## Background
Small inspection contractors look into pipes, boilers and tanks that a person would otherwise have to enter. They order their equipment from a catalogue and have no workshop on site. They need a caged confined-space inspection drone that carries its own light and films the walls.

## Goals
- Enter, flying level, through a round manhole of 500 mm. Stand no more than 300 mm high, to pass between shelves and tube banks.
- Weigh no more than 1.7 kg ready to fly.
- Fly for 0.16 h, just under ten minutes, on one battery.
- Film ahead in 4K and in thermal, and aim anywhere from straight up to straight down.
- Give 2,500 lm throughout the flight, and 8,000 lm for short views.
- Hold position inside steel, without satellites or a compass.
- Touch a flat upright wall with nothing but the cage.
- Take a push of 50 N from ahead, from a hand or an obstacle, on any equipment that it can reach through the cage.
- Keep the camera's mounting whole when it meets a projecting fitting at 1 m/s.

## Constraints
- The air is damp, with spray and conducting soot. Explosive atmospheres are excluded.
- The user changes the battery without tools, and replaces a broken part of the cage with hand tools and no adhesive.
- Footage leaves by a USB-C cable or a microSD card, without opening the body.
- 100 are built a year.
- The maker is a small-series drone workshop. It stocks no carbon fibre and has no injection-moulding tools.

## Design

## What the manhole and the knocks ask for

The manhole limits the width, and the tube banks limit the height. I estimate 1.44 kg, a weight of 14 N, and allow for growth to 1.54 kg (15 N).

Two knocks size the structure. One is 50 N on the camera, a lamp or a low sensor. The other is the whole craft stopped by its camera at 1 m/s: ½ × 1.44 × 1² = 0.72 J. Stopped within 1 mm, that is 720 N on average, so the camera has to give way.

## A low barrel around four propellers

| Choice | Taken | Alternative, and why it loses |
|---|---|---|
| Cage | Octagonal barrel, 255 mm high | A ball round the blade tips, 181 mm from the centre, is at least 362 mm high |
| Propellers | Under the arms, passing below the body | Above them, 5 mm clear of the 52 mm wide body, the motors move out 16 mm and the manhole gap falls from 41 to 25 mm |
| Camera | In an open front, 244 mm between post centres | Behind a closed panel, rods cross every picture |
| Cage build | Rods in printed nodes | Printed nylon bars, at about 1.7 GPa against 14 GPa, bend eight times as far |

Two tube hoops guard the open front. They are the widest points, 209 mm from the centre. A flat wall across them stays 15 mm from the level camera head. At the sides, the ring rods' outer faces lie 6 mm outside the blade tips in plan, and a flat wall comes no closer.

## Lift and flight time

Each 127 mm propeller can give 11.4 N, against 3.5 N in hover. All four can't do so at once: that takes 4 × 442 W = 1,768 W, and the speed controller stops at 84 A × 19 V = 1,596 W.

| Axis | Needs | Has |
|---|---|---|
| Rotor, hover | 3.5 N × 10.7 m/s ÷ 0.5 efficiency = 75 W; at about 16,000 rpm, 0.045 N·m | 0.10 N·m rated |
| Rotor, full thrust | 11.4 N × 19.4 m/s ÷ 0.5 = 442 W; at 28,000 rpm, 0.15 N·m | 0.19 N·m peak |
| Camera tilt | 44 g up to 10 mm off the axis: 0.004 N·m, plus cable drag | 0.10 N·m rated |

Propellers sit directly on the motors, with no reducer. The arms are 10 mm tubes with a 1 mm wall. Full thrust acts 77 mm beyond the clamp: 878 N·mm ÷ 58 mm³ = 15 MPa. Two dowels set each motor upright.

The pack holds 19 V × 5.2 Ah = 98.8 Wh. At 590 W, near the top of the 25 to 32 A expected in flight, 0.16 h takes 94.4 Wh. Its middle lies 31 mm aft of the rotors' centre, to balance the head and lamps. To land with the usual fifth in reserve, the pack must grow to at least 94.4 ÷ 0.8 = 118 Wh, about 110 g more and a larger bay. That serves an average of 31 A, but the draw grows with weight: at 1.65 kg it is (1.65 ÷ 1.44)^1.5 = 1.23 times as high, or 31 to 39 A. Before the pack is ordered, a flight ballasted to 1.65 kg, plus the weight of the blade guard and thicker rods asked for below, must show that 31 A is enough; if it isn't, the craft must shed weight elsewhere.

## A camera that gives way

The camera pod tilts in a yoke. A journal and a ball bearing carry it, so the servo only supplies torque. Lugs catch it at 93°, just past the 90° range.

The yoke hangs on four rubber bobbins from a slider on two 6 mm pins. Two springs hold it forward with 12 N. A 15 mm rubber buffer takes the last 7 of its 10 mm travel. A steady 50 N moves it about 4 mm.

The springs absorb (12 + 31) ÷ 2 × 10 mm = 0.22 J. The buffer, at about 34 N/mm, takes another 0.83 J. Rubber stiffens as it is squeezed, so I expect about 1.3 J, still to be tested.

The runners are 29 mm long. With friction of 0.2 they slide under a push up to 29 ÷ (2 × 0.2) = 72 mm off centre, beyond the yoke's edge at 53 mm.

## A cage the user can replace in sections

The cage parts at its waist into a basket and a crown, joined by eight M2 screws. A nylon patch on their threads locks them, where threadlocker would have to be renewed at each repair. The patch wears with use, so each spare basket or crown comes with eight new screws. Each hoop is held by two tapping screws. Where the sections meet, they clamp a fluted silicone cup round the end of each arm, which softens knocks to the body.

Carbon rod would be about nine times as stiff, but the shop has none. Rod of 40% glass-filled PPS stands damp and heat, insulates against soot and doesn't shade the aerials. The price is strength, as the check shows.

## Light, heat and spray

Eight LEDs in two aluminium housings run at 19 W in all. The boost takes 67 W, more than the housings can shed for long, so thermistors end it at 70 °C.

The video unit's heat sink lies in a duct of its own, which breathes through the floor and keeps wet air off the boards. Foam gaskets close the body, and the speed controller is conformally coated.

Two navigation cameras, four range sensors and a downward flow sensor hold position.

## Pieces and processes at 100 a year

| Pieces | Material | Process | What it asks of the shape |
|---|---|---|---|
| 62 rods, 4 posts, arms, struts | PPS-GF40 | Sawn stock; arms drilled | Square ends; all detail sits in the nodes |
| Nodes, cradles, motor mounts, shell, hood, yoke, camera pod | PA12 | Nylon powder printing | 0.3 mm play in bonded seats; yoke seats bored afterwards |
| Floor plate; top plate | Glass-epoxy laminate; phenolic laminate | Routing | Rounded inner corners |
| Hoops | Aluminium 6061 | Tube bending | One bend, 74 mm radius |
| Arm clamps, lamp housings, heat sink | Aluminium 6061 | Milling | Few set-ups |
| Slider; runners | Acetal | Milling; turning | Runners reamed after pressing in |
| Cage cups, port cap | Silicone | Rubber moulding | Undercuts that stretch out of the mould |
| Gaskets | Foam | Laser cutting | Flat rings |

Motors, propellers, speed controller, battery, servo, cameras, LEDs, fan, connectors, sensors and the warning label are bought. The power board, lamp driver and flight controller are our own.

## Leads, assembly and service

Motor leads are tied along the arms and unplug at their roots. The camera cables leave through the hollow trunnion, on the tilt axis, so tilting only twists them.

The arms are clamped between the plates first. Most boards and the lamps follow, then the shell. It is open at the top, so the remaining leads are plugged in from above. The hood carries no lead and closes it with seven screws. The craft is laid in the basket, the crown closes the cage, and the aerials and the pack follow.

To change the pack, the user pulls its plug, opens a strap, lifts the pack over a 6 mm ledge and draws it out between the rear rods. A cap at the tail covers the USB-C socket and the card.

## Check against the brief

| Target | Verdict |
|---|---|
| 500 mm manhole | Met: 41 mm to spare at the hoops |
| 300 mm height | Met: 255 mm |
| 1.7 kg | To be weighed: I estimate 1.44 to 1.54 kg, but 1.55 to 1.65 kg with the larger pack, which leaves as little as 50 g for the blade guard and thicker rods |
| 0.16 h flight | Missed: it takes 96% of the pack and leaves almost no reserve; the larger pack keeps a fifth only if the craft flies on 31 A at its final weight |
| 4K and thermal, up to down | Met: 90° each way; looking down, the shell's nose, sill rod, sensor pod and propellers are in view |
| 2,500 and 8,000 lm | To be tested: 10,000 lm rated in boost; in proportion to power, about 2,860 lm steady |
| Position hold | To be tested inside steel |
| Only the cage touches a wall | Met with the craft level: at least 6 mm at the blades, 10 mm at the camera when it is tilted 45°; to be tested nose down. Missed when the craft leans about 5° toward a wall behind it on the left: the whip antenna's tip, 8 mm inside the nodes but 92 mm above them, touches first |
| 50 N from ahead | Missed at the front propellers; elsewhere to be tested, see below |
| Fitting at 1 m/s | To be tested: 0.72 J, or 0.83 J at 1.65 kg, against about 1 J or more; whether the yoke bears the peak of about 240 N must be worked out first |
| Damp, spray and soot | To be tested; the motors are open |
| Battery without tools | Met |
| Cage repair without adhesive | Met: screws alone hold the hoops, the basket and the crown |
| USB-C and microSD | Met, at the tail |
| 100 a year, no carbon, no injection tools | Met |

Under 50 N, a lamp puts about 52 MPa of bending into its arm at the clamp, about a third of the 150 MPa at which PPS-GF40 breaks. The arm's twist and its 2 mm dowel holes, which can more than double the stress beside them, aren't in that sum and have to be added before release. The sensor pod strains its mounting harder. The push acts 49 mm below the floor plate, and 2,450 N·mm ÷ 26 mm³ is 94 MPa at the lamp driver's screw holes, if the shell gives no help. That is close to what phenolic laminate stands, so the floor plate is of glass-epoxy laminate, which stands at least 300 MPa and weighs 14 g more.

The rods are the weakest part of the cage. A ring rod spans 119 mm between sockets. At 150 MPa it breaks under a point load of 8 × 150 × 0.785 ÷ 119 = 8 N at mid-span. Flat walls bear on the nodes, but a pipe end can break a rod or reach a blade through the open panels. Fingers can too, and the plug that is pulled before handling lies inside the cage. A label on top of the hood, and the manual, therefore warn the user to disarm the motors at the handset and see the blades stand still before reaching in. The whip antenna leans out through the crown and can snag. A polycarbonate blade that points ahead buckles at about π² × 2,300 × 2.5 ÷ (4 × 58²) = 4 N, far below 50 N. I supply the sections as spares, but that settles none of this. The cage needs thicker rods, a guard that keeps hands and pipe ends off the blades, and the antenna inside the crown, all within 1.7 kg. Whether the buyer would take more rods in view has yet to be asked.

## What holds up the release

The model that follows doesn't have the larger pack yet, nor the blade guard, the thicker rods and the moved antenna, and that holds up its release. Once the ballasted flight has shown the draw, the pack's size, its bay and the craft's balance have to be worked out anew.

design.py (build123d, millimetres) builds the pieces and their assembly, and ends with product, the parts list, where each made piece names the folder of its shop programs. Its other words: bodies: what moves as one, the first standing still; joins: how the copies of a body hold; joints: a tree, each at 0 in the pose drawn; stops: copies that meet at the end of a range; springs: their two ends; cables: drawn only; order: each copy with the way it comes from, and how far; show: about six seconds of the product at work; bends: pressed aside as the other moves; yearly: how many are made in a year; spec: the ratings, loads, sizes and flows of such a product; drives: what moves each axis; tools: tool points with their payload; balances: it walks, flies, swims or balances. Part 1 of 4:

FILE: design.py
"""Caged inspection quadcopter. The nose points along +Y and starboard is +X."""
import functools
import math
from collections import namedtuple

from build123d import *


ORIGIN, RIGHT, AHEAD, UP = Vector(), Vector(1, 0, 0), Vector(0, 1, 0), Vector(0, 0, 1)
ON_BASE = (Align.CENTER, Align.CENTER, Align.MIN)
CUT = Mode.SUBTRACT
LEAD_IN = 0.4
BOND = 0.3  # play across a bonded seat in a sintered piece
SQUEEZE = 0.6  # oversize of a silicone piece in a sintered seat
M2_CLEAR, M25_CLEAR, M3_CLEAR = 2.4, 2.7, 3.2
M25_COARSE = 3.1  # ISO 273 coarse, for screws that stand far apart in the sintered shell
TAPPING_PILOT, INSERT_L, DOWEL_D = 1.7, {2: 3, 2.5: 4}, 2  # an insert's length goes by its thread
GASKET_T, GASKET_GAP, GASKET_W, GASKET_ROOF = 2, 1.35, 1.8, 1.2  # closed-cell foam, squeezed by a third

# Cage: three octagonal rings and a six-sided top frame; bearings run clockwise from the nose
BASE_R, BASE_Z = 130, 4.5
RING_R, LOWER_Z, WAIST_Z = 192, 84, 140
TOP_R, TOP_Z = 104, 249
POST_X, POST_Y = 122, 158
FOOT_X, FOOT_Y = 77, 124
TWIN = 11  # twin rods stand this far to each side of a corner
ROD_D, POST_D, POST_WALL = 2, 5, 1
ROD_STOP = 4  # rods end this far from a node's centre
SOCKET_L, SLEEVE_WALL, KNUCKLE_D, WEB_T = 14, 1.8, 9, 3
LONG_SLEEVE = 28
SHIELD_W, SHIELD_T = 29, 6.4
HOOP_D, HOOP_WALL, HOOP_R, HOOP_BEND = 8, 0.8, 74, 103
HOOP_START, HOOP_SCREW, HOOP_PLUG_L = 8, 8, 14
HOOP_SOCKET_D, HOOP_SOCKET_L, HOOP_FOOT_SCREW = 11.4, 10, 5
# The cage comes apart at its waist into a basket, a crown and the two hoops; each is a spare part
PARTING, CUP_FROM, PILOT_D, PILOT_H = 3.5, 8.5, 8.4, 2.5
CUP_SCREW, CUP_SCREWS_APART, EAR_D, EAR_OVER, EAR_UNDER = 19, 17, 7, 4.5, 3
CUP_SCREWS = [(-CUP_SCREW, CUP_SCREWS_APART / 2), (-CUP_SCREW, -CUP_SCREWS_APART / 2)]

# Arms, measured from the craft's centre in the arm plane
ARM_ANGLES, ARM_FLANKS = (45, 135, 225, 315), (-1, 1, -1, 1)  # an arm's flank is its side away from the body
ARM_D, STRUT_D, TUBE_WALL = 10, 6, 1
ARM_FROM, MOTOR_R, STRUT_TO = 26, 117.5, 178
MOUNT_H, MOUNT_W, ARM_SLEEVE, STRUT_SLEEVE, MOUNT_STOP = 13, 20, 27, 24, 9.5  # both tubes end outside the motor's screws
MOUNT_DOWEL, MOUNT_DOWEL_L, CLAMP_DOWEL, CLAMP_DOWEL_L = 21, 12, 3.5, 14  # they set each motor upright and at its radius
MOTOR_CIRCLE = 16  # standard "16 x 16" base of a 2207 motor: four M3 on a circle of 16 mm
BOLT_SLEEVE_D, BOLT_FLANGE_D, BOLT_FLANGE_T = 4.6, 6.2, 0.8
BUSH_D, BUSH_L, BUSH_FLOOR, BUSH_FLANGE, SLEEVE_FROM = 10, 18, 4, 2, 164
BUSH_GRIP, BUSH_FLUTES, BUSH_FLUTE_D, BUSH_VENT = 0.2, 8, 2.6, 2
CLAMP_R, CLAMP_L, CLAMP_W, CLAMP_H, CLAMP_SLIT, CLAMP_HOLES = 35, 11, 21, 8, 1, 15
PLUG_FROM, PLUG_ASIDE, PLUG_L, PLUG_W, PLUG_H = 46, 11.5, 8, 12, 5.3  # Amass MR30
LEAD_D, TIE_R, TIE_W, TIE_T = 3.5, 80, 2.5, 1
PROP_D, PROP_HUB_H, PROP_SHAFT, BELL_D, BELL_END = 127, 7, 5, 28, 20.5
TOOTH_W = 2.2  # of a motor's stator

# Body; heights are from the arm plane
PLATE_T = 2
FLOOR_Z, TOP_PLATE_Z = -CLAMP_H, CLAMP_H + PLATE_T
UNDER_Z = FLOOR_Z - PLATE_T
WALL = 1.4
TAIL_Y, TAIL_HALF, FLANK_FROM, BODY_HALF, FLANK_TO, NOSE_Y, NOSE_HALF = -160, 21, -122, 26, 76, 118, 15
DECK_Z, RAIL_Z, HOOD_Z, NOSE_Z, NOSE_TIP_Z = 34, 43, 78, 22, 10
SEAM_Z, BULKHEAD_Y = 30, 39.3
HOOD_FROM, TOWER_TO, HOOD_R = -42, 60, 5
SLOT_COUNT, SLOT_PITCH, SLOT_W, SLOT_H, SLOT_Y, SLOT_Z = 8, 10, 4.6, 25, 6, 60
PANELS, PANEL_DEPTH = [(4, 28, 40, 21), (-94, 26, 38, 24)], 0.4  # sunk in each flank: Y, Z, length, height
PACK_L, PACK_W, PACK_H, PACK_FRONT = 154, 44, 38, 46
PACK_REAR, LEDGE_T, LEDGE_H, PACK_TIP = PACK_FRONT - PACK_L, 3, 6, 2.4  # the pack's rear is tipped up by this angle to pass the ledge
VENT_Y, VENT_Z, VENT_D = -36, 67, 4
LABEL_Y, LABEL_W, LABEL_L, LABEL_T = 30, 40, 26, 0.2  # ahead of the cage's top hub, which would hide it
BALANCE_Y, BALANCE_H = -72, 3.5
STRAP_Y, STRAP_W, STRAP_T, STRAP_BAR = -55, 14, 1, 12
XT90_X, XT90_Y, XT90_Z, XT90_L, XT90_W, XT90_H, XT90_PINS = -35, -52, 39, 21, 10.4, 16, 11  # Amass XT90
XT90_FLANGE_L, XT90_FLANGE_T, XT90_HOLES, XT90_GRIP, XT90_SHEATH = 34, 3, 28, 8.5, 10
BLISTER_Z = 9
POD_Y, POD_W, POD_L, POD_Z = 105, 20, 22, -68
SPOUT_Z, SPOUT_D, SPOUT_L = -45, 6, 6
FLOW_W, FLOW_L, FLOW_H = 16, 18, 9
WHIP_AT, WHIP_RISE, WHIP_L = Vector(-31, -144, 25), 40, 110
WHIP_WAY = Vector(-math.cos(math.radians(WHIP_RISE)), 0, math.sin(math.radians(WHIP_RISE)))
SMA_D, SMA_PITCH, SMA_COLLAR, SMA_END = 6.35, 0.706, 1.5, 7  # SMA, 1/4-36
AERIAL_AT, AERIAL_L, AERIAL_D, AERIAL_OFFSET = 44, 26, 3, 3.8
AERIAL_JAWS, AERIAL_CLAW = 2.4, 4
RANGE_L, RANGE_W, RANGE_T = 12, 8, 4
TURRET_X, TURRET_H, TOWER_Y = 8, 5, (PACK_FRONT + TOWER_TO) / 2
SIDE_RANGE_Z, NOSE_RANGE_Z = 66, 2  # the beams pass between the cage's rods
# A range sensor's seat: its floor, with the long side along X and the beam along Z
RANGE_SEATS = [*[Plane((side * (BODY_HALF - RANGE_T), TOWER_Y, SIDE_RANGE_Z), x_dir=UP, z_dir=RIGHT * side) for side in (1, -1)],
               Plane((TURRET_X, TOWER_Y, HOOD_Z + TURRET_H - RANGE_T), x_dir=RIGHT, z_dir=UP), Plane((0, NOSE_Y - RANGE_T, NOSE_RANGE_Z), x_dir=RIGHT, z_dir=AHEAD)]
SH_WINDOW = (6.2, 3.8)  # passes a four-way JST SH plug
PORT_W, PORT_H, PORT_Z, PORT_LIP, PORT_BEAD = 28, 12, 15.5, 0.8, 0.5  # above the tail node, so that a USB-C plug goes straight in
PORT_TAB, TETHER_L, TETHER_STUD = 8, 17, 3
GROMMET_L, GROMMET_W, GROMMET_LIP = 11, 6, 1.2
LAMP_HOLE, HEAD_HOLE = Vector(BODY_HALF - WALL / 2, 64, 0), Vector(16.5, TOWER_TO - WALL / 2, 28)  # cable ways
AERIAL_HOLE, MOTOR_HOLE = Vector(-TAIL_HALF, -152, 24.5), (20, 4.5)


def both_sides(*points):
    return [(side * x, *rest) for x, *rest in points for side in (1, -1)]


def corners(width, length, y=0):
    return both_sides((width / 2, y + length / 2), (width / 2, y - length / 2))


SHELL_SCREWS, BOSS_D = both_sides((21.5, -104), (21.5, 46), (15, 100)), 7.4
POD_SCREWS = [(0, POD_Y + 7), (0, POD_Y - 7)]
HOOD_SCREWS, TAIL_SCREW = both_sides((29, -22), (29, 40)), (0, -155.5)
DECK_SCREWS, DECK_RECESS_D, DECK_RECESS = both_sides((21.5, -92)), 5.6, 3  # sunk well clear of the pack, they hold the deck down on its gasket
SOCKET_SCREWS = [(XT90_X, XT90_Y + end * XT90_HOLES / 2) for end in (1, -1)]
# The gasketed openings of the shell, each from Y to Y: three on the plates, and one under the hood's deck
TAIL_BAY, NOSE_BAY, WAIST_BAY, DECK_BAY = (TAIL_Y, -BULKHEAD_Y), (BULKHEAD_Y, NOSE_Y), (-BULKHEAD_Y - WALL, BULKHEAD_Y + WALL), (TAIL_Y, PACK_FRONT + WALL)
BAY_BOSSES = {TAIL_BAY: SHELL_SCREWS[:2], NOSE_BAY: SHELL_SCREWS[2:], DECK_BAY: [TAIL_SCREW, *DECK_SCREWS]}

# Electronics
BOARD_T, STANDOFF_D, STANDOFF_L = 1.6, 5, 8
BOARD_Z = FLOOR_Z + STANDOFF_L
POWER_W, POWER_L, POWER_Y = 44, 52, -72
DRIVER_W, DRIVER_L, DRIVER_Y = 36, 42, 73
HOLE_INSET = 3.5
POWER_HOLES = corners(POWER_W - 2 * HOLE_INSET, POWER_L - 2 * HOLE_INSET)
DRIVER_HOLES = corners(DRIVER_W - 2 * HOLE_INSET, DRIVER_L - 2 * HOLE_INSET)
BOARD_SCREWS = [(x, y + POWER_Y) for x, y in POWER_HOLES] + [(x, y + DRIVER_Y) for x, y in DRIVER_HOLES]
STACK_HOLES = corners(30.5, 30.5)  # standard 30.5 mm flight stack
SPACER_D, SPACER_L, NUT_H = 6, 4, 2.4
DAMPER_HOLE, DAMPER_D, DAMPER_FLANGE, DAMPER_SQUEEZED = 4, 6.5, 2, 1.8
ESC_Z, ESC_L, ESC_PARTS, FET_X = TOP_PLATE_Z + SPACER_L, 44, 1.2, 14
GAP_PAD_W, GAP_PAD_L, GAP_PAD_T = 6.5, 20, 3.5
FLIGHT_W, FLIGHT_L, FLIGHT_Z = 38, 56, ESC_Z + BOARD_T + NUT_H + DAMPER_SQUEEZED
SINK_W, SINK_L, SINK_T, SINK_Y = 35, 46, 2, -133.4
FIN_COUNT, FIN_T, FIN_GAP, FIN_H, FIN_L = 7, 1.2, 3, 8, 32
FINS_W = FIN_COUNT * (FIN_T + FIN_GAP) - FIN_GAP
SINK_HOLES = corners(29, 38)
FAN_W, FAN_T, FAN_LEAD_X, DUCT_H, DUCT_WALL = 25, 6, -7, 15, 1.2
PILLAR_D, PILLAR_WALL = 4, 0.6
VIDEO_L, VIDEO_H, VIDEO_Z, VIDEO_SLIDE = 50, 13, FLOOR_Z + DUCT_H + SINK_T, 10  # it slides aft until its sockets stand at the tail's wall
VIDEO_SOCKETS = {"port eye": (-10.5, 10), "thermal": (-3.5, 10), "camera": (3.5, 10), "starboard eye": (10.5, 10), "controller": (-3.5, 4), "supply": (3.5, 4)}
RECEIVER_AT = Vector(WALL - BODY_HALF, -90, 15)
WIRE_SLEEVE_D, WIRE_SLEEVE_WALL, WIRE_SLEEVE_L, SLEEVE_HOLE = 4, 0.8, 6, 3.7
LEAD_SLEEVE_D, LEAD_SLEEVE_L, LEAD_SLEEVE_HOLE = 5, 4, 4.7
LINER_D, LINER_WALL, LINER_L = 6, 1.3, 15

# Head: limiter, yoke and camera pod
TILT_Y, TILT_Z, TILT_STOP = 132, 56, 93
PIN_X, PIN_D, PIN_SEAT, PIN_HOLE, PIN_POCKET, LIMITER_TRAVEL = 16, 6, 9, 9, 3, 10
RUNNER_L, RUNNER_BORE, RUNNER_SEAT, RUNNER_D, RUNNER_COLLAR, RUNNER_COLLAR_T = 29, 6.1, 9, 9.08, 13, 1.5
PIN_Y, PIN_L = TOWER_TO - PIN_POCKET, LIMITER_TRAVEL + RUNNER_L
SLIDER_Y, SLIDER_W, SLIDER_H, SLIDER_T, SLIDER_BAND, SLIDER_LEG = 82, 53, 44, 8, 16, 9
RUNNER_FRONT = PIN_Y + PIN_L - SLIDER_Y
BOBBINS, BOBBIN_D, BOBBIN_L = corners(44, 36), 8, 8  # a driver passes the pod's corners to their screws
# The springs give at 12 N. With the buffer, which takes the last 7 mm, the limiter absorbs 1.3 J: the whole craft at 1.3 m/s.
SPRING_D, SPRING_WIRE, SPRING_FITTED, SPRING_FREE, SPRING_COILS = 12, 1, SLIDER_Y - RUNNER_COLLAR_T - PIN_Y, 30, 7
BUFFER_D, BUFFER_L, BUFFER_SEAT = 15, 21, 2
YOKE_BACK = SLIDER_Y + SLIDER_T + BOBBIN_L - TILT_Y
YOKE_FRONT, YOKE_H, YOKE_T, CHEEK_IN, CHEEK_OUT, COVER_T = 18, 32, 3, 25, 53, 1.2
YOKE_FLANGE = 10  # the depth of the yoke's back at its upper and lower edge
COVER_SCREWS = [(-27.5, 11.5), (11, -11.5)]
EYE_X, EYE_Z, EYE_W, EYE_T = 44, 8, 8, 6
SERVO_Y, SERVO_HOLES, SERVO_TAB, SERVO_TAB_T = -5.5, 28, 33, 2.5
SERVO_SCREWS = [(SERVO_Y + SERVO_HOLES / 2, 0), (SERVO_Y - SERVO_HOLES / 2, 0)]
HORN_L, HORN_W, HORN_T, HORN_X, BOOT_WALL = 8, 2.4, 3, 22.5, 1
JOURNAL_D, JOURNAL_BORE, JOURNAL_FROM, JOURNAL_TO = 15.95, 12.5, 20, 28.4
TRUNNION_D, TRUNNION_BORE, TRUNNION_FROM, TRUNNION_HEAD = 8, 5.5, 19, 10.4
BEARING_X, BEARING_D, BEARING_W, BEARING_SEAT = 27, 16, 5, 16.03  # 688, bonded; the journal runs in a bore of the same size
PEG_R, PEG_D, PEG_H = 13, 3.4, 1.6
CAMERA_W, CAMERA_H, CAMERA_R, CAMERA_BACK, CAMERA_BACK_R, CAMERA_SEAM, CAMERA_FRONT, LENS_FRONT = 46, 36, 6, -16.5, 10, 10, 18, 19
CAMERA_WALL = 1.5
THERMAL_FRONT, SEAL_D, SEAL_BORE, SEAL_T, SEAL_GAP = 13.5, 11, 7, 4, 2.7
CARRIER_Y, CARRIER_T, MODULE_BACK = 2, 1.5, 6
CAMERA_SCREWS = corners(36, 26)
LENS_X, THERMAL_X, GLASS_D = -5, 12.5, 18
MODULE_HOLES = [(LENS_X - 8, 8), (LENS_X + 8, -8)]
THERMAL_HOLES, THERMAL_WIRE = [(THERMAL_X, 7.5), (THERMAL_X, -7.5)], (7.5, 12.5)

# Lamps; a housing's own origin is the middle of its inner rear edge
LAMP_X, LAMP_Y, LAMP_W, LAMP_H, LAMP_D, LAMP_TIP, LAMP_SLOPE, LAMP_FACE = 56, 97, 36, 36, 26, 8, 30, 3
LAMP_WEB_X, LAMP_WEB_T, LAMP_SKIN, LAMP_SCREWS = 10, 5, 3, (-6, 6)
LAMP_WIRE_X, LAMP_WIRE_Z, PROBE_D, PROBE_L = 18.2, 6, 3.6, 8
LAMP_SCREW_DEPTH, LED_SCREW_DEPTH = 7, 5.5
LED_D, LED_T, LED_HOLES, SIDE_LED_BACK = 16, 1.6, 11.6, 10
LED_LENS_H = 4.4
BRACKET_FOOT, BRACKET_PAD, BRACKET_POST, BRACKET_KNEE, BRACKET_BLADE = 3.2, 6, 9, 23, 4.6


# ---------------------------------------------------------------- features

def way(start, end):
    return (Vector(end) - Vector(start)).normalized()


def aim(at, toward):
    return Location(Plane(Vector(at), z_dir=Vector(toward)))


def turned(profile, at=ORIGIN, toward=UP, mode=Mode.ADD):
    """A profile of (radius, height) points, revolved about a line."""
    frame = Plane(Vector(at), z_dir=Vector(toward))
    with BuildSketch(Plane(frame.origin, x_dir=frame.x_dir, z_dir=-frame.y_dir)) as section:
        Polygon(*profile, align=None)
    revolve(section.sketch, Axis(frame.origin, frame.z_dir), mode=mode)


def rod(start, end, d, mode=Mode.ADD):
    with Locations(aim(start, way(start, end))):
        Cylinder(d / 2, (Vector(end) - Vector(start)).length, align=ON_BASE, mode=mode)


def seat(mouth, inward, d, depth, lead=LEAD_IN):
    """A blind bore with a lead-in."""
    turned([(0, -0.01), (d / 2 + lead, -0.01), (d / 2, lead), (d / 2, depth), (0, depth)], mouth, inward, CUT)


def block(x0, x1, y0, y1, z0, z1, mode=Mode.ADD):
    with Locations(((x0 + x1) / 2, (y0 + y1) / 2, (z0 + z1) / 2)):
        Box(abs(x1 - x0), abs(y1 - y0), abs(z1 - z0), mode=mode)


def facing(y):
    """A sketch plane across the craft, with X to the right and Z up."""
    return Plane.XZ.offset(-y)


def tube(d, wall, length):
    with BuildPart() as part:
        with BuildSketch():
            Circle(d / 2)
            Circle(d / 2 - wall, mode=CUT)
        extrude(amount=length)
    return part.part


def opposite(shape):
    with BuildPart() as part:
        add(shape)
        mirror(about=Plane.YZ, mode=Mode.REPLACE)
    return part.part


def thread(d, pitch, start, end, male=False):
    return {"male": male, "d": d, "pitch": pitch, "from": list(start), "to": list(end)}


# ---------------------------------------------------------------- cage layout

def polar(radius, bearing, z):
    return Vector(radius * math.sin(math.radians(bearing)), radius * math.cos(math.radians(bearing)), z)


def base(bearing):
    return polar(BASE_R, bearing, BASE_Z)


def lower(bearing, aside=0):
    return polar(RING_R, bearing, LOWER_Z) + polar(aside, bearing + 90, 0)


def waist(bearing, aside=0):
    return polar(RING_R, bearing, WAIST_Z) + polar(aside, bearing + 90, 0)


def top(bearing):
    return polar(TOP_R, bearing, TOP_Z)


def on_side(point, side):
    return Vector(side * point.X, point.Y, point.Z)


BASE_HUB, TOP_HUB = Vector(0, 0, BASE_Z), Vector(0, 0, TOP_Z)
FOOT, POST_LOW, POST_HIGH = Vector(FOOT_X, FOOT_Y, BASE_Z), Vector(POST_X, POST_Y, LOWER_Z), Vector(POST_X, POST_Y, WAIST_Z)

# A hoop leaves the top frame level, and bends down into the socket above the post.
HOOP_OUT = way(top(45), (POST_X, POST_Y, TOP_Z))
HOOP_TOP = top(45) + HOOP_OUT * HOOP_START
HOOP_END = POST_HIGH + UP * ROD_STOP
HOOP_DOWN = HOOP_OUT * math.cos(math.radians(HOOP_BEND)) - UP * math.sin(math.radians(HOOP_BEND))
HOOP_TAIL = ((HOOP_TOP - HOOP_END).Z - HOOP_R * (1 - math.cos(math.radians(HOOP_BEND)))) / -HOOP_DOWN.Z
HOOP_HEAD = (HOOP_END - HOOP_DOWN * HOOP_TAIL - HOOP_TOP).dot(HOOP_OUT) - HOOP_R * math.sin(math.radians(HOOP_BEND))
HOOP_ACROSS = UP.cross(HOOP_OUT)
HOOP_FOOT = HOOP_END - HOOP_DOWN * HOOP_FOOT_SCREW

# A rod goes in from its head toward its foot; a fed rod passes through the node at its head.
# The uprights at the beams and the tail have no node at their head: they plug into the crown dry, and a knock presses them home.
Rod = namedtuple("Rod", "piece foot foot_node head head_node fed copy")
RODS = []


def add_rod(piece, foot, foot_node, head, head_node, fed=False, side=1):
    number = sum(r.piece == piece for r in RODS) + 1
    RODS.append(Rod(piece, on_side(foot, side), foot_node, on_side(head, side), head_node, fed, f"{piece}-{number}"))


for side, n, hand in ((1, 1, "right"), (-1, 2, "left")):
    pair = functools.partial(add_rod, side=side)
    base_at = {45: f"Base front {hand}-1", 90: f"Base node-{n}", 135: f"Base corner-{n}", 180: "Base node-3"}
    lower_at = {45: f"Lower front {hand}-1", 90: f"Lower node-{n}", 135: f"Lower corner-{n}", 180: "Lower node-3"}
    waist_at = {45: f"Front fitting {hand}-1", 90: f"Waist node-{n}", 135: f"Rear fitting-{n}", 180: "Tail node-1"}
    cradle_at = {45: f"Front cradle {hand}-1", 135: f"Rear cradle-{n}"}
    top_at = {45: f"Top front {hand}-1", 90: f"Top node-{n}", 135: f"Top rear {hand}-1"}
    for b in (45, 90, 135, 180)[:4 if side > 0 else 3]:
        pair("Base spoke", BASE_HUB, "Base hub-1", base(b), base_at[b])
        if b > 45:
            pair("Lower rod", base(b), base_at[b], lower(b), lower_at[b])
        for aside in {45: [TWIN], 135: [TWIN, -TWIN]}.get(b, [0]):
            pair("Upright rod", lower(b, aside), lower_at[b], waist(b, aside), cradle_at.get(b))
    for corner, b in ((45, 90), (135, 90), (135, 180)):
        pair("Base rod", base(corner), base_at[corner], base(b), base_at[b], True)
        pair("Ring rod", lower(corner), lower_at[corner], lower(b), lower_at[b], True)
        pair("Ring rod", waist(corner), waist_at[corner], waist(b), waist_at[b], True)
    pair("Lower post", FOOT, base_at[45], POST_LOW, lower_at[45])
    pair("Lower front rod", base(45), base_at[45], lower(45, TWIN), lower_at[45], True)
    pair("Upright post", POST_LOW, lower_at[45], POST_HIGH, cradle_at[45])
    for b in (45, 90, 135):
        pair("Top spoke", TOP_HUB, "Top hub-1", top(b), top_at[b])
    for b in (90, 135):
        pair("Upper rod", waist(b), waist_at[b], top(b), top_at[b], True)
    for corner in (45, 135):
        pair("Top rod", top(corner), top_at[corner], top(90), top_at[90], True)
    pair("Upper front rod", waist(45, TWIN), waist_at[45], top(45), top_at[45], True)
    pair("Tail rod", waist(180, -TWIN), waist_at[180], top(135), top_at[135], True)
add_rod("Sill rod", on_side(FOOT, -1), "Base front left-1", FOOT, "Base front right-1", True)
add_rod("Cross rod", top(-45), "Top front left-1", top(45), "Top front right-1", True)
add_rod("Cross rod", top(-135), "Top rear left-1", top(135), "Top rear right-1", True)
ROD_LENGTHS = {r.piece: round((r.head - r.foot).length - 2 * ROD_STOP) for r in RODS}


def rods_of(*pieces):
    return [r for r in RODS if r.piece in pieces]


def rod_places(piece):
    return [aim((r.foot + r.head - way(r.foot, r.head) * ROD_LENGTHS[piece]) / 2, way(r.foot, r.head)) for r in rods_of(piece)]


def carbon_rod(piece):
    with BuildPart() as part:
        Cylinder(ROD_D / 2, ROD_LENGTHS[piece], align=ON_BASE)
    return part.part


def make_base_spoke():
    return carbon_rod("Base spoke")


def make_base_rod():
    return carbon_rod("Base rod")


def make_sill_rod():
    return carbon_rod("Sill rod")


def make_lower_rod():
    return carbon_rod("Lower rod")


def make_lower_front_rod():
    return carbon_rod("Lower front rod")


def make_lower_post():
    return tube(POST_D, POST_WALL, ROD_LENGTHS["Lower post"])


def make_ring_rod():
    return carbon_rod("Ring rod")


def make_upright_rod():
    return carbon_rod("Upright rod")


def make_upright_post():
    return tube(POST_D, POST_WALL, ROD_LENGTHS["Upright post"])


def make_upper_rod():
    return carbon_rod("Upper rod")


def make_upper_front_rod():
    return carbon_rod("Upper front rod")


def make_tail_rod():
    return carbon_rod("Tail rod")


def make_top_spoke():
    return carbon_rod("Top spoke")


def make_top_rod():
    return carbon_rod("Top rod")


def make_cross_rod():
    return carbon_rod("Cross rod")


def make_hoop():
    with BuildPart() as part:
        with BuildLine(Plane.XZ) as path:
            Line((0, 0), (HOOP_HEAD, 0))
            bend = JernArc((HOOP_HEAD, 0), (1, 0), HOOP_R, -HOOP_BEND)
            PolarLine(bend @ 1, HOOP_TAIL, -HOOP_BEND)
        with BuildSketch(Plane.YZ):
            Circle(HOOP_D / 2)
            Circle(HOOP_D / 2 - HOOP_WALL, mode=CUT)
        sweep(path=path.line)
        rod((HOOP_SCREW, 0, -HOOP_D), (HOOP_SCREW, 0, HOOP_D), M2_CLEAR, CUT)
        foot = Vector((HOOP_FOOT - HOOP_TOP).dot(HOOP_OUT), 0, (HOOP_FOOT - HOOP_TOP).Z)
        rod(foot - AHEAD * HOOP_D, foot + AHEAD * HOOP_D, M2_CLEAR, CUT)
    return part.part


def make_hoop_plug():
    """It fills the hoop under its screw, and caps the tube's end."""
    with BuildPart() as part:
        r = (HOOP_D - BOND) / 2 - HOOP_WALL
        turned([(0, -1), (HOOP_D / 2 - 0.2, -1), (HOOP_D / 2 - 0.2, 0), (r, 0), (r, HOOP_PLUG_L - LEAD_IN), (r - LEAD_IN, HOOP_PLUG_L), (0, HOOP_PLUG_L)], ORIGIN, RIGHT)
        rod((HOOP_SCREW, 0, -HOOP_D), (HOOP_SCREW, 0, HOOP_D), M2_CLEAR, CUT)
    return part.part


# ---------------------------------------------------------------- cage nodes

def sleeve(at, toward, d=ROD_D, length=SOCKET_L):
    r = d / 2 + SLEEVE_WALL
    turned([(0, 2), (r, 2), (r, length - 0.6), (r - 0.6, length), (0, length)], at, toward)


def knuckle(at, ways, d=KNUCKLE_D):
    with Locations(at):
        Sphere(d / 2)
    for toward in ways:
        sleeve(at, toward)


def web(at, first, second):
    """A gusset between two sleeves."""
    reach, angle = SOCKET_L - 1, math.radians(first.get_angle(second))
    with BuildSketch(Plane(at, x_dir=first, z_dir=first.cross(second)).offset(-WEB_T / 2)) as gusset:
        Polygon((0, 0), (reach, 0), (reach * math.cos(angle), reach * math.sin(angle)), align=None)
    extrude(gusset.sketch, WEB_T)


def sockets(at, ways, d=ROD_D, length=SOCKET_L, fed=False):
    """Rod seats; one that is fed runs on through the back of the node."""
    for toward in ways:
        seat(at + toward * length, -toward, d + BOND, length + (SOCKET_L if fed else 0.5 - ROD_STOP))
    if fed:
        with Locations(at):
            Sphere(ROD_D, mode=CUT)


def plug_socket(length):
    """The dry seat of an upright, whose end bears on its floor."""
    seat(-UP * length, UP, ROD_D + BOND, length - ROD_STOP, 0.7)


def shield(bearing, rise):
    """The plate of a ring node: wide at its twin sockets, and pointed toward its slanting rod."""
    outward = polar(1, bearing, 0)
    with BuildSketch(Plane(outward * -SHIELD_T / 2, x_dir=UP.cross(outward), z_dir=outward)) as plate:
        half = SHIELD_W / 2
        Polygon(*[(x * rise, y * rise) for x, y in ((0, -8), (half, -2), (half, 8), (-half, 8), (-half, -2))], align=None)
        fillet(plate.vertices(), 2)
    extrude(plate.sketch, SHIELD_T)


def hub(centre, ends):
    ways = [way(centre, end) for end in ends]
    with BuildPart() as part:
        turned([(0, -3), (11, -3), (13, -2), (13, 2), (11, 3), (0, 3)])
        for toward in ways:
            rod(toward * 11, toward * SOCKET_L, ROD_D + 2.4)
        sockets(ORIGIN, ways)
    return part.part


def make_base_hub():
    return hub(BASE_HUB, [base(b) for b in range(45, 360, 45)])


def make_top_hub():
    return hub(TOP_HUB, [top(b) for b in (45, 90, 135, -135, -90, -45)])


def frame_node(point, hub_point, ring_point, fed_ring, fed_slant=False):
    """A node of the base or top frame: two ring rods, a spoke and a slanting rod."""
    ring = [way(point(90), point(b)) for b in (45, 135)]
    spoke, slant = way(point(90), hub_point), way(point(90), ring_point(90))
    with BuildPart() as part:
        knuckle(ORIGIN, [*ring, spoke, slant])
        for toward in ring:
            web(ORIGIN, toward, spoke)
            web(ORIGIN, toward, slant)
        sockets(ORIGIN, [spoke])
        sockets(ORIGIN, [slant], fed=fed_slant)
        sockets(ORIGIN, ring, fed=fed_ring)
    return part.part


def make_base_node():
    return frame_node(base, BASE_HUB, lower, True)


def make_base_corner():
    return frame_node(base, BASE_HUB, lower, False)


def make_top_node():
    return frame_node(top, TOP_HUB, waist, True, True)


@functools.cache
def make_base_front_right():
    foot = FOOT - base(45)
    ring, spoke, slant = (way(base(45), end) for end in (base(90), BASE_HUB, lower(45, TWIN)))
    post = way(FOOT, POST_LOW)
    with BuildPart() as part:
        knuckle(ORIGIN, [ring, spoke, slant])
        knuckle(foot, [-RIGHT])
        rod(ORIGIN, foot, KNUCKLE_D - 2)
        sleeve(foot + post, post, POST_D, SOCKET_L - 1)
        rod(foot, foot + post * 4, KNUCKLE_D - 1)
        web(ORIGIN, ring, spoke)
        web(ORIGIN, ring, slant)
        sockets(ORIGIN, [ring, spoke, slant])
        sockets(foot, [post], POST_D)
        sockets(foot, [-RIGHT], fed=True)
    return part.part


def make_base_front_left():
    return opposite(make_base_front_right())


def ring_node(point, slant_end, rise, uprights, fed):
    """A node of the lower or waist ring; its upright rods rise (1) or hang (-1)."""
    ring = [way(point(90), point(b)) for b in (45, 135)]
    slant = way(point(90), slant_end)
    with BuildPart() as part:
        shield(90, rise)
        for toward in (*ring, slant):
            sleeve(ORIGIN, toward)
        for aside in uprights:
            sleeve(AHEAD * aside, UP * rise, length=SOCKET_L - 3)
            sockets(AHEAD * aside, [UP * rise], length=SOCKET_L - 3)
        sockets(ORIGIN, [slant])
        sockets(ORIGIN, ring, fed=fed)
    return part.part


def make_lower_node():
    return ring_node(lower, base(90), 1, [0], True)


def make_lower_corner():
    return ring_node(lower, base(90), 1, [TWIN, -TWIN], False)


def make_waist_node():
    ring = [way(waist(90), waist(b)) for b in (45, 135)]
    slant = way(waist(90), top(90))
    with BuildPart() as part:
        knuckle(ORIGIN, [*ring, slant, -UP], KNUCKLE_D + 2)
        for toward in ring:
            web(ORIGIN, toward, slant)
            web(ORIGIN, toward, -UP)
        sockets(ORIGIN, [slant])
        plug_socket(SOCKET_L)
        sockets(ORIGIN, ring, fed=True)
    return part.part


def make_tail_node():
    ring = [way(waist(180), waist(b)) for b in (135, 225)]
    stays = [(RIGHT * side * TWIN, on_side(way(waist(180, -TWIN), top(135)), side)) for side in (1, -1)]
    with BuildPart() as part:
        with BuildSketch(facing(SHIELD_T / 2)):
            with Locations((0, -2)):
                RectangleRounded(SHIELD_W, 12, 3)
        extrude(amount=SHIELD_T)
        for toward in ring:
            sleeve(ORIGIN, toward, length=SOCKET_L + 3)
        sleeve(ORIGIN, -UP, length=SOCKET_L - 3)
        for at, toward in stays:
            sleeve(at, toward)
            sockets(at, [toward])
        plug_socket(SOCKET_L - 3)
        sockets(ORIGIN, ring, length=SOCKET_L + 3, fed=True)
    return part.part


@functools.cache
def make_lower_front_right():
    outer, inner = lower(45, TWIN) - lower(45), POST_LOW - lower(45)
    ring, slant, post = way(lower(45), lower(90)), way(lower(45, TWIN), base(45)), way(POST_LOW, FOOT)
    with BuildPart() as part:
        knuckle(ORIGIN, [ring])
        knuckle(outer, [UP, slant])
        knuckle(inner, [], KNUCKLE_D + 2)
        for end in (outer, inner):
            rod(ORIGIN, end, KNUCKLE_D - 1)
        for toward in (UP, post):
            sleeve(inner, toward, POST_D)
        sockets(inner, [UP, post], POST_D)
        sockets(ORIGIN, [ring])
        sockets(outer, [UP])
        sockets(outer, [slant], fed=True)
    return part.part


def make_lower_front_left():
    return opposite(make_lower_front_right())


def arm_cup():
    """The cup that takes an arm's bush, open toward -X, with an ear on each side and a keel beneath."""
    reach, r = RING_R - SLEEVE_FROM, BUSH_D / 2 + 1.6
    with BuildPart() as part:
        turned([(0, 0.5), (r - 3, 0.5), (r, 5), (r, reach), (0, reach)], ORIGIN, -RIGHT)
        with BuildSketch(Plane.XY.offset(-EAR_UNDER)):
            with Locations((-CUP_SCREW, 0)):
                SlotCenterToCenter(CUP_SCREWS_APART, EAR_D, rotation=90)
        extrude(amount=EAR_UNDER + EAR_OVER)
        with BuildSketch(Plane.XZ):
            Polygon((1, -2), (-15, -2), (-15, -6), (-6, -7.8), (1, -7.8), align=None)
        extrude(amount=4, both=True)
        seat(-RIGHT * reach, RIGHT, BUSH_D, BUSH_L)
        for x, y in CUP_SCREWS:
            rod((x, y, -EAR_UNDER), (x, y, EAR_OVER), M2_CLEAR, CUT)
            rod((x, y, 0), (x, y, INSERT_L[2]), 3, CUT)
    return part.part


def split_corner(whole, angle, basket, pilots=()):
    """A corner of the waist parts into a fitting on the crown and a cradle on the basket, which clamp the bush between them."""
    play = 0 if basket else BOND / 2
    with BuildPart() as below:
        with Locations(Rot(0, 0, angle)):
            block(-40, 40, -40, 40, -30, -PARTING)
            block(-40, play - CUP_FROM, -13, 13, -PARTING, 0)
        for at in pilots:
            rod(at - UP * PARTING, at + UP * (PILOT_H + play - PARTING), PILOT_D + 2 * play)
    with BuildPart() as part:
        add(whole)
        add(below.part, mode=Mode.INTERSECT if basket else CUT)
    return part.part


@functools.cache
def rear_corner():
    ring = [way(waist(90), waist(b)) for b in (45, 135)]
    slant = way(waist(90), top(90))
    with BuildPart() as part:
        shield(90, -1)
        for toward in (*ring, slant):
            sleeve(ORIGIN, toward)
        add(arm_cup())
        for aside in (TWIN, -TWIN):
            sleeve(AHEAD * aside, -UP, length=SOCKET_L - 3)
            sockets(AHEAD * aside, [-UP], length=SOCKET_L - 3)
        sockets(ORIGIN, [*ring, slant])
    return part.part


def make_rear_fitting():
    return split_corner(rear_corner(), 0, False)


def make_rear_cradle():
    return split_corner(rear_corner(), 0, True)


@functools.cache
def front_corner():
    outer, inner, hoop, screw = (p - waist(45) for p in (waist(45, TWIN), POST_HIGH, HOOP_END, HOOP_FOOT))
    ring, chord = way(waist(45), waist(90)), way(waist(45, TWIN), top(45))
    under = UP * (PARTING + 1)
    with BuildPart() as part:
        knuckle(ORIGIN, [ring])
        knuckle(outer, [-UP, chord])
        knuckle(inner, [], KNUCKLE_D + 4)
        for end in (outer, inner):
            rod(ORIGIN, end, KNUCKLE_D - 1)
            rod(-under, end - under, KNUCKLE_D - 1.5)
        with Locations(-under, outer - under):
            Sphere(KNUCKLE_D / 2 - 0.5)
        sleeve(inner, -UP, POST_D)
        rod(hoop + HOOP_DOWN * 3, hoop - HOOP_DOWN * HOOP_SOCKET_L, HOOP_SOCKET_D)
        rod(screw + HOOP_ACROSS * HOOP_SOCKET_D / 2, screw - HOOP_ACROSS * 11, 5)
        add(arm_cup(), rotation=(0, 0, 45))
        seat(hoop - HOOP_DOWN * HOOP_SOCKET_L, HOOP_DOWN, HOOP_D + BOND, HOOP_SOCKET_L)
        rod(screw, screw + HOOP_ACROSS * 12, M2_CLEAR, CUT)
        rod(screw, screw - HOOP_ACROSS * 12, TAPPING_PILOT, CUT)
        sockets(inner, [-UP], POST_D)
        sockets(ORIGIN, [ring])
        sockets(outer, [-UP, chord])
    return part.part


@functools.cache
def make_front_fitting_right():
    return split_corner(front_corner(), 45, False, [POST_HIGH - waist(45)])


@functools.cache
def make_front_cradle_right():
    return split_corner(front_corner(), 45, True, [POST_HIGH - waist(45)])


def make_front_cradle_left():
    return opposite(make_front_cradle_right())


def make_front_fitting_left():
    return opposite(make_front_fitting_right())


@functools.cache
def make_top_front_right():
    ring, spoke, chord = (way(top(45), end) for end in (top(90), TOP_HUB, waist(45, TWIN)))
    start = HOOP_TOP - top(45)
    screw = start + HOOP_OUT * HOOP_SCREW
    with BuildPart() as part:
        knuckle(ORIGIN, [spoke, chord])
        for toward in (ring, -RIGHT):
            sleeve(ORIGIN, toward, length=LONG_SLEEVE)
            web(ORIGIN, toward, spoke)
        with BuildSketch(Plane(HOOP_OUT * 2, x_dir=HOOP_OUT.cross(-UP), z_dir=HOOP_OUT)) as saddle:
            Polygon((-5.4, -0.5), (-5.4, -4), (-2.6, -9.5), (2.6, -9.5), (5.4, -4), (5.4, -0.5), align=None)
        extrude(saddle.sketch, HOOP_START + HOOP_SCREW + 3, dir=HOOP_OUT)
        rod(screw - UP * 5, screw - UP * 12.5, 5)
        rod(start - HOOP_OUT * 2.5, start + HOOP_OUT * 20, HOOP_D, CUT)
        rod(screw, screw - UP * 14, TAPPING_PILOT, CUT)
        sockets(ORIGIN, [spoke])
        sockets(ORIGIN, [ring], length=LONG_SLEEVE)
        sockets(ORIGIN, [-RIGHT], length=LONG_SLEEVE, fed=True)
        sockets(ORIGIN, [chord], fed=True)
    return part.part


def make_top_front_left():
    return opposite(make_top_front_right())


@functools.cache
def make_top_rear_right():
    ring, spoke, slant, stay = (way(top(135), end) for end in (top(90), TOP_HUB, waist(135), waist(180, -TWIN)))
    with BuildPart() as part:
        knuckle(ORIGIN, [ring, spoke, slant, stay, -RIGHT], KNUCKLE_D + 2)
        for first, second in ((ring, spoke), (spoke, -RIGHT), (-RIGHT, stay), (stay, slant), (slant, ring)):
            web(ORIGIN, first, second)
        sockets(ORIGIN, [ring, spoke])
        sockets(ORIGIN, [slant, stay, -RIGHT], fed=True)
    return part.part


def make_top_rear_left():
    return opposite(make_top_rear_right())


def make_cage_bush():
    """A silicone cup between strut and fitting; only its flange shows. Its flutes leave it a sixth of its seat to bulge into."""
    r, bore = BUSH_D / 2 + BUSH_GRIP, (STRUT_D - BUSH_GRIP) / 2
    with BuildPart() as part:
        turned([(bore + 0.5, -BUSH_FLANGE), (BUSH_D / 2 + 2, -BUSH_FLANGE), (BUSH_D / 2 + 2, 0), (r, 0), (r, BUSH_L - 0.6), (r - 0.6, BUSH_L), (BUSH_VENT / 2, BUSH_L),
                (BUSH_VENT / 2, BUSH_L - BUSH_FLOOR), (bore, BUSH_L - BUSH_FLOOR), (bore, 0.5 - BUSH_FLANGE)])
        with BuildSketch():
            with PolarLocations(r + 0.1, BUSH_FLUTES, start_angle=180 / BUSH_FLUTES):
                Circle(BUSH_FLUTE_D / 2)
        extrude(amount=BUSH_L, mode=CUT)
    return part.part


# ---------------------------------------------------------------- arms and frame

ARM_L = MOTOR_R - MOUNT_STOP - ARM_FROM
STRUT_L = STRUT_TO - MOTOR_R - MOUNT_STOP
MOTOR_SCREWS = corners(*[MOTOR_CIRCLE * math.cos(math.radians(45))] * 2)
CLAMP_FROM = CLAMP_R - CLAMP_L / 2
ARM_HOLES = (CLAMP_FROM + CLAMP_DOWEL - ARM_FROM, MOTOR_R - MOUNT_DOWEL - ARM_FROM)
CLAMP_SCREWS = [tuple(Vector(CLAMP_R, aside).rotate(Axis.Z, a))[:2] for a in ARM_ANGLES for aside in (CLAMP_HOLES / 2, -CLAMP_HOLES / 2)]
LOBE_R, LOBE_W = CLAMP_R + CLAMP_L / 2 + 1.5, CLAMP_W + 1
PLUG_Z, LEAD_ASIDE = CLAMP_H - PLUG_W / 2, (ARM_D + LEAD_D) / 2 + 0.1
POD_CABLE_D, STANDPIPE_X = 6, 5


def make_arm():
    """Its two dowel holes are drilled in one jig, and so lie parallel."""
    with BuildPart() as part:
        add(tube(ARM_D, TUBE_WALL, ARM_L))
        for z in ARM_HOLES:
            rod((-ARM_D, 0, z), (ARM_D, 0, z), DOWEL_D, CUT)
    return part.part


def make_strut():
    return tube(STRUT_D, TUBE_WALL, STRUT_L)


def make_motor_mount():
    """The motor stands on the flanges of four metal sleeves, clear of the nylon."""
    half, top_z = MOUNT_W / 2, MOUNT_H / 2
    with BuildPart() as part:
        with BuildSketch(Plane.XY.offset(top_z)) as plan:
            outline = [(-half - 7, 4), (-half + 1, half), (half - 1, half), (half + 4, 3)]
            Polygon(*[(x, -y) for x, y in outline], *reversed(outline), align=None)
            fillet(plan.vertices().filter_by(lambda v: abs(v.Y) > half - 1), 4)
        extrude(amount=BOLT_FLANGE_T - MOUNT_H)
        rod((-MOUNT_STOP, 0, 0), (-ARM_SLEEVE, 0, 0), MOUNT_H - 0.2)
        rod((MOUNT_STOP, 0, 0), (STRUT_SLEEVE, 0, 0), STRUT_D + 3.6)
        seat((-ARM_SLEEVE, 0, 0), RIGHT, ARM_D + BOND, ARM_SLEEVE - MOUNT_STOP)
        seat((STRUT_SLEEVE, 0, 0), -RIGHT, STRUT_D + BOND, STRUT_SLEEVE - MOUNT_STOP)
        with Locations(*MOTOR_SCREWS):
            Hole((BOLT_SLEEVE_D + BOND) / 2)
        with Locations((-MOUNT_DOWEL, 0)):
            Hole((DOWEL_D + 0.1) / 2)
        Hole(3.5)  # for the end of the motor's shaft
    return part.part


def bolt_sleeve(length):
    """It takes a motor screw's load past the nylon; its flange ends at Z = 0."""
    r, bore = BOLT_SLEEVE_D / 2, M3_CLEAR / 2
    with BuildPart() as part:
        turned([(bore, 0), (BOLT_FLANGE_D / 2, 0), (BOLT_FLANGE_D / 2, BOLT_FLANGE_T), (r, BOLT_FLANGE_T), (r, length - 0.2), (r - 0.2, length), (bore, length)])
    return part.part


def make_motor_sleeve():
    return bolt_sleeve(MOUNT_H)


def make_bracket_sleeve():
    return bolt_sleeve(BRACKET_FOOT + BOLT_FLANGE_T)


def make_arm_clamp():
    """A slit collar between the plates; the arm lies along Z, and the screws along Y."""
    with BuildPart() as part:
        with BuildSketch():
            RectangleRounded(CLAMP_W, 2 * CLAMP_H, 1)
            Circle(ARM_D / 2, mode=CUT)
        extrude(amount=CLAMP_L)
        chamfer(part.edges().filter_by(GeomType.CIRCLE).filter_by(lambda e: e.radius > 2).sort_by(Axis.Z)[-1], LEAD_IN)
        block(0, CLAMP_W, -CLAMP_SLIT / 2, CLAMP_SLIT / 2, 0, CLAMP_L, CUT)
        for x in (CLAMP_HOLES / 2, -CLAMP_HOLES / 2):
            rod((x, -CLAMP_H, CLAMP_L / 2), (x, CLAMP_H, CLAMP_L / 2), M3_CLEAR, CUT)
        rod((0, -CLAMP_H, CLAMP_DOWEL), (0, CLAMP_H, CLAMP_DOWEL), DOWEL_D, CUT)
    return part.part


@functools.cache
def body_plan(inset=0):
    half = [(TAIL_HALF, TAIL_Y), (BODY_HALF, FLANK_FROM), (BODY_HALF, FLANK_TO), (NOSE_HALF, NOSE_Y)]
    with BuildSketch() as plan:
        Polygon(*half, *[(-x, y) for x, y in reversed(half)], align=None)
        rows = plan.vertices().group_by(Axis.Y)
        fillet(rows[1] + rows[2], 40)
        rows = plan.vertices().group_by(Axis.Y)
        fillet(rows[0] + rows[-1], 5)
        if inset:
            offset(amount=-inset)
    return plan.sketch


def sharp_corners(builder):
    """The corners of a sketch's outline that have no radius yet."""
    edges = builder.face().outer_wire().order_edges()
    spots = [a @ 1 for a, b in zip(edges, edges[1:] + edges[:1]) if (a % 1).get_angle(b % 0) > 1]
    return [v for v in builder.vertices() if any((Vector(v) - p).length < 0.01 for p in spots)]


def make_floor_plate():
    with BuildPart() as part:
        with BuildSketch() as plate:
            add(body_plan())
            for angle in ARM_ANGLES[:2]:
                Rectangle(2 * LOBE_R, LOBE_W, rotation=angle)
            Rectangle(2 * BODY_HALF + 12, 40)
            fillet(sharp_corners(plate), 2)
            with Locations((0, SINK_Y)):  # the fan draws through three slots, and blows out through two
                with GridLocations(8, 0, 3, 1):
                    RectangleRounded(6, FAN_W - 3, 2, mode=CUT)
                with GridLocations(0, FIN_L + 4, 1, 2):
                    RectangleRounded(20, 6, 2, mode=CUT)
            with Locations((0, POD_Y)):
                Circle(POD_CABLE_D / 2, mode=CUT)
            with Locations(*CLAMP_SCREWS):
                Circle(M3_CLEAR / 2, mode=CUT)
            with Locations(*STACK_HOLES):  # for the key
                Circle(M3_CLEAR / 2, mode=CUT)
            with Locations(*SHELL_SCREWS):
                Circle(M25_COARSE / 2, mode=CUT)
            with Locations(*POD_SCREWS, *BOARD_SCREWS, *[(x, y + SINK_Y) for x, y in SINK_HOLES]):
                Circle(M25_CLEAR / 2, mode=CUT)
        extrude(amount=PLATE_T)
    return part.part


def make_top_plate():
    """The floor of the bay over the arms, with a lobe over each clamp and a tongue for each motor socket."""
    tongue_to, tongue_in, tongue_out = PLUG_FROM + PLUG_L, ARM_D / 2 + 2.5, PLUG_ASIDE + PLUG_H / 2 + 0.5
    arm = [(0, LOBE_W / 2), (LOBE_R - 8, LOBE_W / 2), (LOBE_R - 3, tongue_out), (tongue_to, tongue_out), (tongue_to, tongue_in), (LOBE_R, 0), (LOBE_R, -LOBE_W / 2), (0, -LOBE_W / 2)]
    with BuildPart() as part:
        with BuildSketch() as plate:
            Rectangle(2 * BODY_HALF, 2 * BULKHEAD_Y - 2 * BOND)
            for angle, flank in zip(ARM_ANGLES, ARM_FLANKS):
                Polygon(*[(r, flank * aside) for r, aside in arm[::-flank]], align=None, rotation=angle)
            fillet(sharp_corners(plate), 2)
            with Locations(*CLAMP_SCREWS, *STACK_HOLES):
                Circle(M3_CLEAR / 2, mode=CUT)
            with Locations(*corners(2 * MOTOR_HOLE[0], 2 * MOTOR_HOLE[1])):
                Circle(LEAD_SLEEVE_HOLE / 2, mode=CUT)
        extrude(amount=PLATE_T)
    return part.part


# ---------------------------------------------------------------- shell, hood and sensor pod

def insert_seat(at, inward, thread_d):
    """The hole for a heat-set insert, with room for the screw's tip behind it."""
    rod(at, Vector(at) + inward * INSERT_L[thread_d], thread_d + 1, CUT)
    rod(at, Vector(at) + inward * (INSERT_L[thread_d] + 2), thread_d + 0.3, CUT)


def range_seat(floor):
    """A range sensor's pocket, with a window for its plug."""
    with BuildSketch(floor.offset(-1.2)) as housing:
        Rectangle(RANGE_L + 2.6, RANGE_W + 2.6)
    extrude(housing.sketch, RANGE_T + 0.6)
    with Locations(floor):
        Box(RANGE_L + BOND, RANGE_W + BOND, RANGE_T + 1, align=ON_BASE, mode=CUT)
        with Locations((2, 0)):
            Box(*SH_WINDOW, 6, mode=CUT)


def flank_panels():
    with BuildSketch(Plane.YZ.offset(BODY_HALF), Plane.YZ.offset(-BODY_HALF)) as panels:
        for y, z, length, height in PANELS:
            with Locations((y, z)):
                RectangleRounded(length, height, 2)
    extrude(panels.sketch, PANEL_DEPTH, both=True, mode=CUT)


def bay_plan(bay, inset):
    """What lies within a bay's walls, and clear of its screw bosses."""
    with BuildSketch() as plan:
        add(body_plan(inset))
        with Locations((0, sum(bay) / 2)):
            Rectangle(4 * BODY_HALF, bay[1] - bay[0] - 2 * inset, mode=Mode.INTERSECT)
        for at in BAY_BOSSES.get(bay, []):
            with Locations(at):
                Circle(BOSS_D / 2 + inset - WALL, mode=CUT)
    return plan.sketch


@functools.cache
def gasket_plan(bay):
    """A gasket lies just inside the wall, which lands on the plate and so sets its squeeze."""
    with BuildSketch() as ring:
        add(bay_plan(bay, WALL))
        add(bay_plan(bay, WALL + GASKET_W), mode=CUT)
    return ring.sketch


def gasket(bay):
    with BuildPart() as part:
        extrude(gasket_plan(bay), GASKET_T, dir=UP)
    return part.part


def make_tail_gasket():
    return gasket(TAIL_BAY)


def make_nose_gasket():
    return gasket(NOSE_BAY)


def make_waist_gasket():
    return gasket(WAIST_BAY)


def make_deck_gasket():
    return gasket(DECK_BAY)


def side_view(points):
    """Keeps what lies within an outline in Y and Z."""
    with BuildSketch(Plane.YZ) as outline:
        Polygon(*points, align=None)
    extrude(outline.sketch, 2 * BODY_HALF, both=True, mode=Mode.INTERSECT)

def hull(inset):
    """The tub with its nose and its tower, or the room inside them."""
    with BuildPart() as part:
        with BuildSketch(Plane.XY.offset(FLOOR_Z - inset)):
            add(body_plan(inset))
        extrude(amount=HOOD_Z - FLOOR_Z + 1)
        side_view([(TAIL_Y - 1, -20), (NOSE_Y + 1, -20), (NOSE_Y + 1, NOSE_TIP_Z - inset), (92, NOSE_Z - inset), (TOWER_TO - inset, NOSE_Z - inset), (TOWER_TO - inset, HOOD_Z - inset),
                   (PACK_FRONT + inset, HOOD_Z - inset), (PACK_FRONT + inset, SEAM_Z + inset), (TAIL_Y - 1, SEAM_Z + inset)])
        fillet(part.edges().filter_by(Axis.Y).group_by(Axis.Z)[-1], HOOD_R - inset)
    return part.part


def blister(inset, mode):
    """The housing of the battery socket on the port flank, or the room inside it, which opens into the tub."""
    out, back = XT90_X - (XT90_W + BOND) / 2 - WALL + inset, XT90_X + (XT90_W + BOND) / 2 + WALL - inset
    wall, low, high = 0.5 - BODY_HALF + 2 * inset, BLISTER_Z + inset, XT90_Z - XT90_FLANGE_T + inset
    with BuildSketch(facing(XT90_Y)) as section:
        Polygon((wall, low), (wall, SEAM_Z - 3 * inset), (back, SEAM_Z - 3 * inset), (back, high), (out, high), (out, low + 8), (out + 8, low), align=None)
    extrude(section.sketch, (XT90_L + BOND) / 2 + WALL - inset, both=True, mode=mode)


def make_shell():
    """A tub that is open at the top, so that every lead is plugged in after it is screwed down."""
    inner, ledge = BODY_HALF - WALL, SEAM_Z - GASKET_GAP - GASKET_ROOF
    with BuildPart() as part:
        add(hull(0))
        brow = [e for e in part.edges() if e.bounding_box().min.Y > TOWER_TO - 0.1 and e.center().Y > TOWER_TO + 1 and e.bounding_box().min.Z > NOSE_TIP_Z - 0.1
                and (abs(e.center().X) > 1 or e.center().Y > NOSE_Y - 1)]
        chamfer(brow, 1.2)
        rod(WHIP_AT, WHIP_AT - WHIP_WAY * 15, 9)
        for x, y in HOOD_SCREWS:
            turned([(0, -13), (0.5, -13), (3.4, -7), (3.4, 0), (0, 0)], (x, y, SEAM_Z))
            block(x, math.copysign(inner + 0.5, x), y - 2.4, y + 2.4, SEAM_Z - 7, SEAM_Z)
        for x, y in SOCKET_SCREWS:
            rod((x, y, XT90_Z - XT90_FLANGE_T), (x, y, XT90_Z - XT90_FLANGE_T - 9), 6.4)
        blister(0, Mode.ADD)
        add(hull(WALL), mode=CUT)
        blister(WALL, CUT)
        for x, y in SOCKET_SCREWS:
            rod((x, y, XT90_Z), (x, y, XT90_Z - XT90_FLANGE_T - 8), TAPPING_PILOT, CUT)
        # the tub steps up over the arms and stands on the top plate, between two bulkheads
        block(-BODY_HALF - 1, BODY_HALF + 1, -BULKHEAD_Y, BULKHEAD_Y, FLOOR_Z - 1, TOP_PLATE_Z, CUT)
        for end in (1, -1):
            block(-inner, inner, end * BULKHEAD_Y, end * (BULKHEAD_Y + WALL), FLOOR_Z, TOP_PLATE_Z + GASKET_GAP + GASKET_ROOF)
        block(-inner, inner, PACK_FRONT, PACK_FRONT + WALL, ledge, SEAM_Z + 2)
        for bay, z in ((TAIL_BAY, FLOOR_Z + GASKET_GAP), (NOSE_BAY, FLOOR_Z + GASKET_GAP), (WAIST_BAY, TOP_PLATE_Z + GASKET_GAP), (DECK_BAY, ledge)):
            extrude(Pos(0, 0, z) * gasket_plan(bay), GASKET_ROOF, dir=UP)
        for x, y in SHELL_SCREWS:
            rod((x, y, FLOOR_Z), (x, y, FLOOR_Z + 8), BOSS_D)
            insert_seat((x, y, FLOOR_Z), UP, 2.5)
        for x, y in BAY_BOSSES[DECK_BAY]:
            rod((x, y, SEAM_Z - 7), (x, y, SEAM_Z), BOSS_D)
        for x, y in [*HOOD_SCREWS, TAIL_SCREW, *DECK_SCREWS]:
            insert_seat((x, y, SEAM_Z), -UP, 2.5)
        # the tower carries the limiter: a rib behind the buffer's seat, and a boss for each pin, with a pocket for its spring
        block(-1, 1, PACK_FRONT + 1, TOWER_TO - 1, TILT_Z - 10, TILT_Z + 10)
        rod((0, TOWER_TO - 0.5, TILT_Z), (0, TOWER_TO - BUFFER_SEAT - WALL, TILT_Z), BUFFER_D + 3)
        for x in (PIN_X, -PIN_X):
            rod((x, PACK_FRONT + 0.5, TILT_Z), (x, PIN_Y, TILT_Z), PIN_D + 4.4)
            rod((x, PIN_Y - 1.2, TILT_Z), (x, TOWER_TO - 0.5, TILT_Z), SPRING_D + 3.2)
        with BuildSketch(Plane.XY.offset(HOOD_Z - 1)):
            with Locations((TURRET_X, TOWER_Y)):
                RectangleRounded(RANGE_L + 3.4, RANGE_W + 3.4, 1.2)
        extrude(amount=TURRET_H + 1)
        for floor in RANGE_SEATS:
            range_seat(floor)
        seat((0, TOWER_TO, TILT_Z), -AHEAD, BUFFER_D + BOND, BUFFER_SEAT, 0.2)
        for side in (1, -1):
            seat((side * PIN_X, TOWER_TO, TILT_Z), -AHEAD, SPRING_D + 0.8, PIN_POCKET, 0.3)
            seat((side * PIN_X, PIN_Y, TILT_Z), -AHEAD, PIN_D + BOND, PIN_SEAT, 0.2)
            # grommets: the head's leads are threaded in later; the lamps' lie in notches that are open downward
            with BuildSketch(facing(HEAD_HOLE.Y)):
                with Locations((side * HEAD_HOLE.X, HEAD_HOLE.Z)):
                    RectangleRounded(GROMMET_L, GROMMET_W, 2)
            extrude(amount=WALL, both=True, mode=CUT)
            with BuildSketch(Plane.YZ.offset(side * LAMP_HOLE.X)):
                with Locations((LAMP_HOLE.Y, LAMP_HOLE.Z - GROMMET_L / 2)):
                    RectangleRounded(GROMMET_W, 2 * GROMMET_L, 2)
            extrude(amount=WALL, both=True, mode=CUT)
            half = GROMMET_W / 2 + GROMMET_LIP
            block(side * inner, side * (inner - GASKET_W - 1), LAMP_HOLE.Y - half, LAMP_HOLE.Y + half, FLOOR_Z, LAMP_HOLE.Z, CUT)
        flank_panels()
        seat(WHIP_AT, -WHIP_WAY, 5 + BOND, 8)
        rod(WHIP_AT, WHIP_AT - WHIP_WAY * 16, SLEEVE_HOLE, CUT)
        rod(AERIAL_HOLE + RIGHT * 2, AERIAL_HOLE - RIGHT * 0.6, SLEEVE_HOLE + 2.4)
        rod(AERIAL_HOLE + RIGHT * 2, AERIAL_HOLE - RIGHT * 3, SLEEVE_HOLE, CUT)
        # the data port, relieved behind its lip for the cap's bead, and the hole for the cap's tether
        for y, over in ((TAIL_Y, 0), (TAIL_Y + PORT_LIP, 2 * PORT_BEAD)):
            with BuildSketch(facing(y)):
                with Locations((0, PORT_Z)):
                    RectangleRounded(PORT_W + over, PORT_H + over, 2 + over / 2)
            extrude(amount=-WALL, mode=CUT)
        rod((0, TAIL_Y, PORT_Z - TETHER_L), (0, TAIL_Y + WALL, PORT_Z - TETHER_L), TETHER_STUD, CUT)
    return part.part
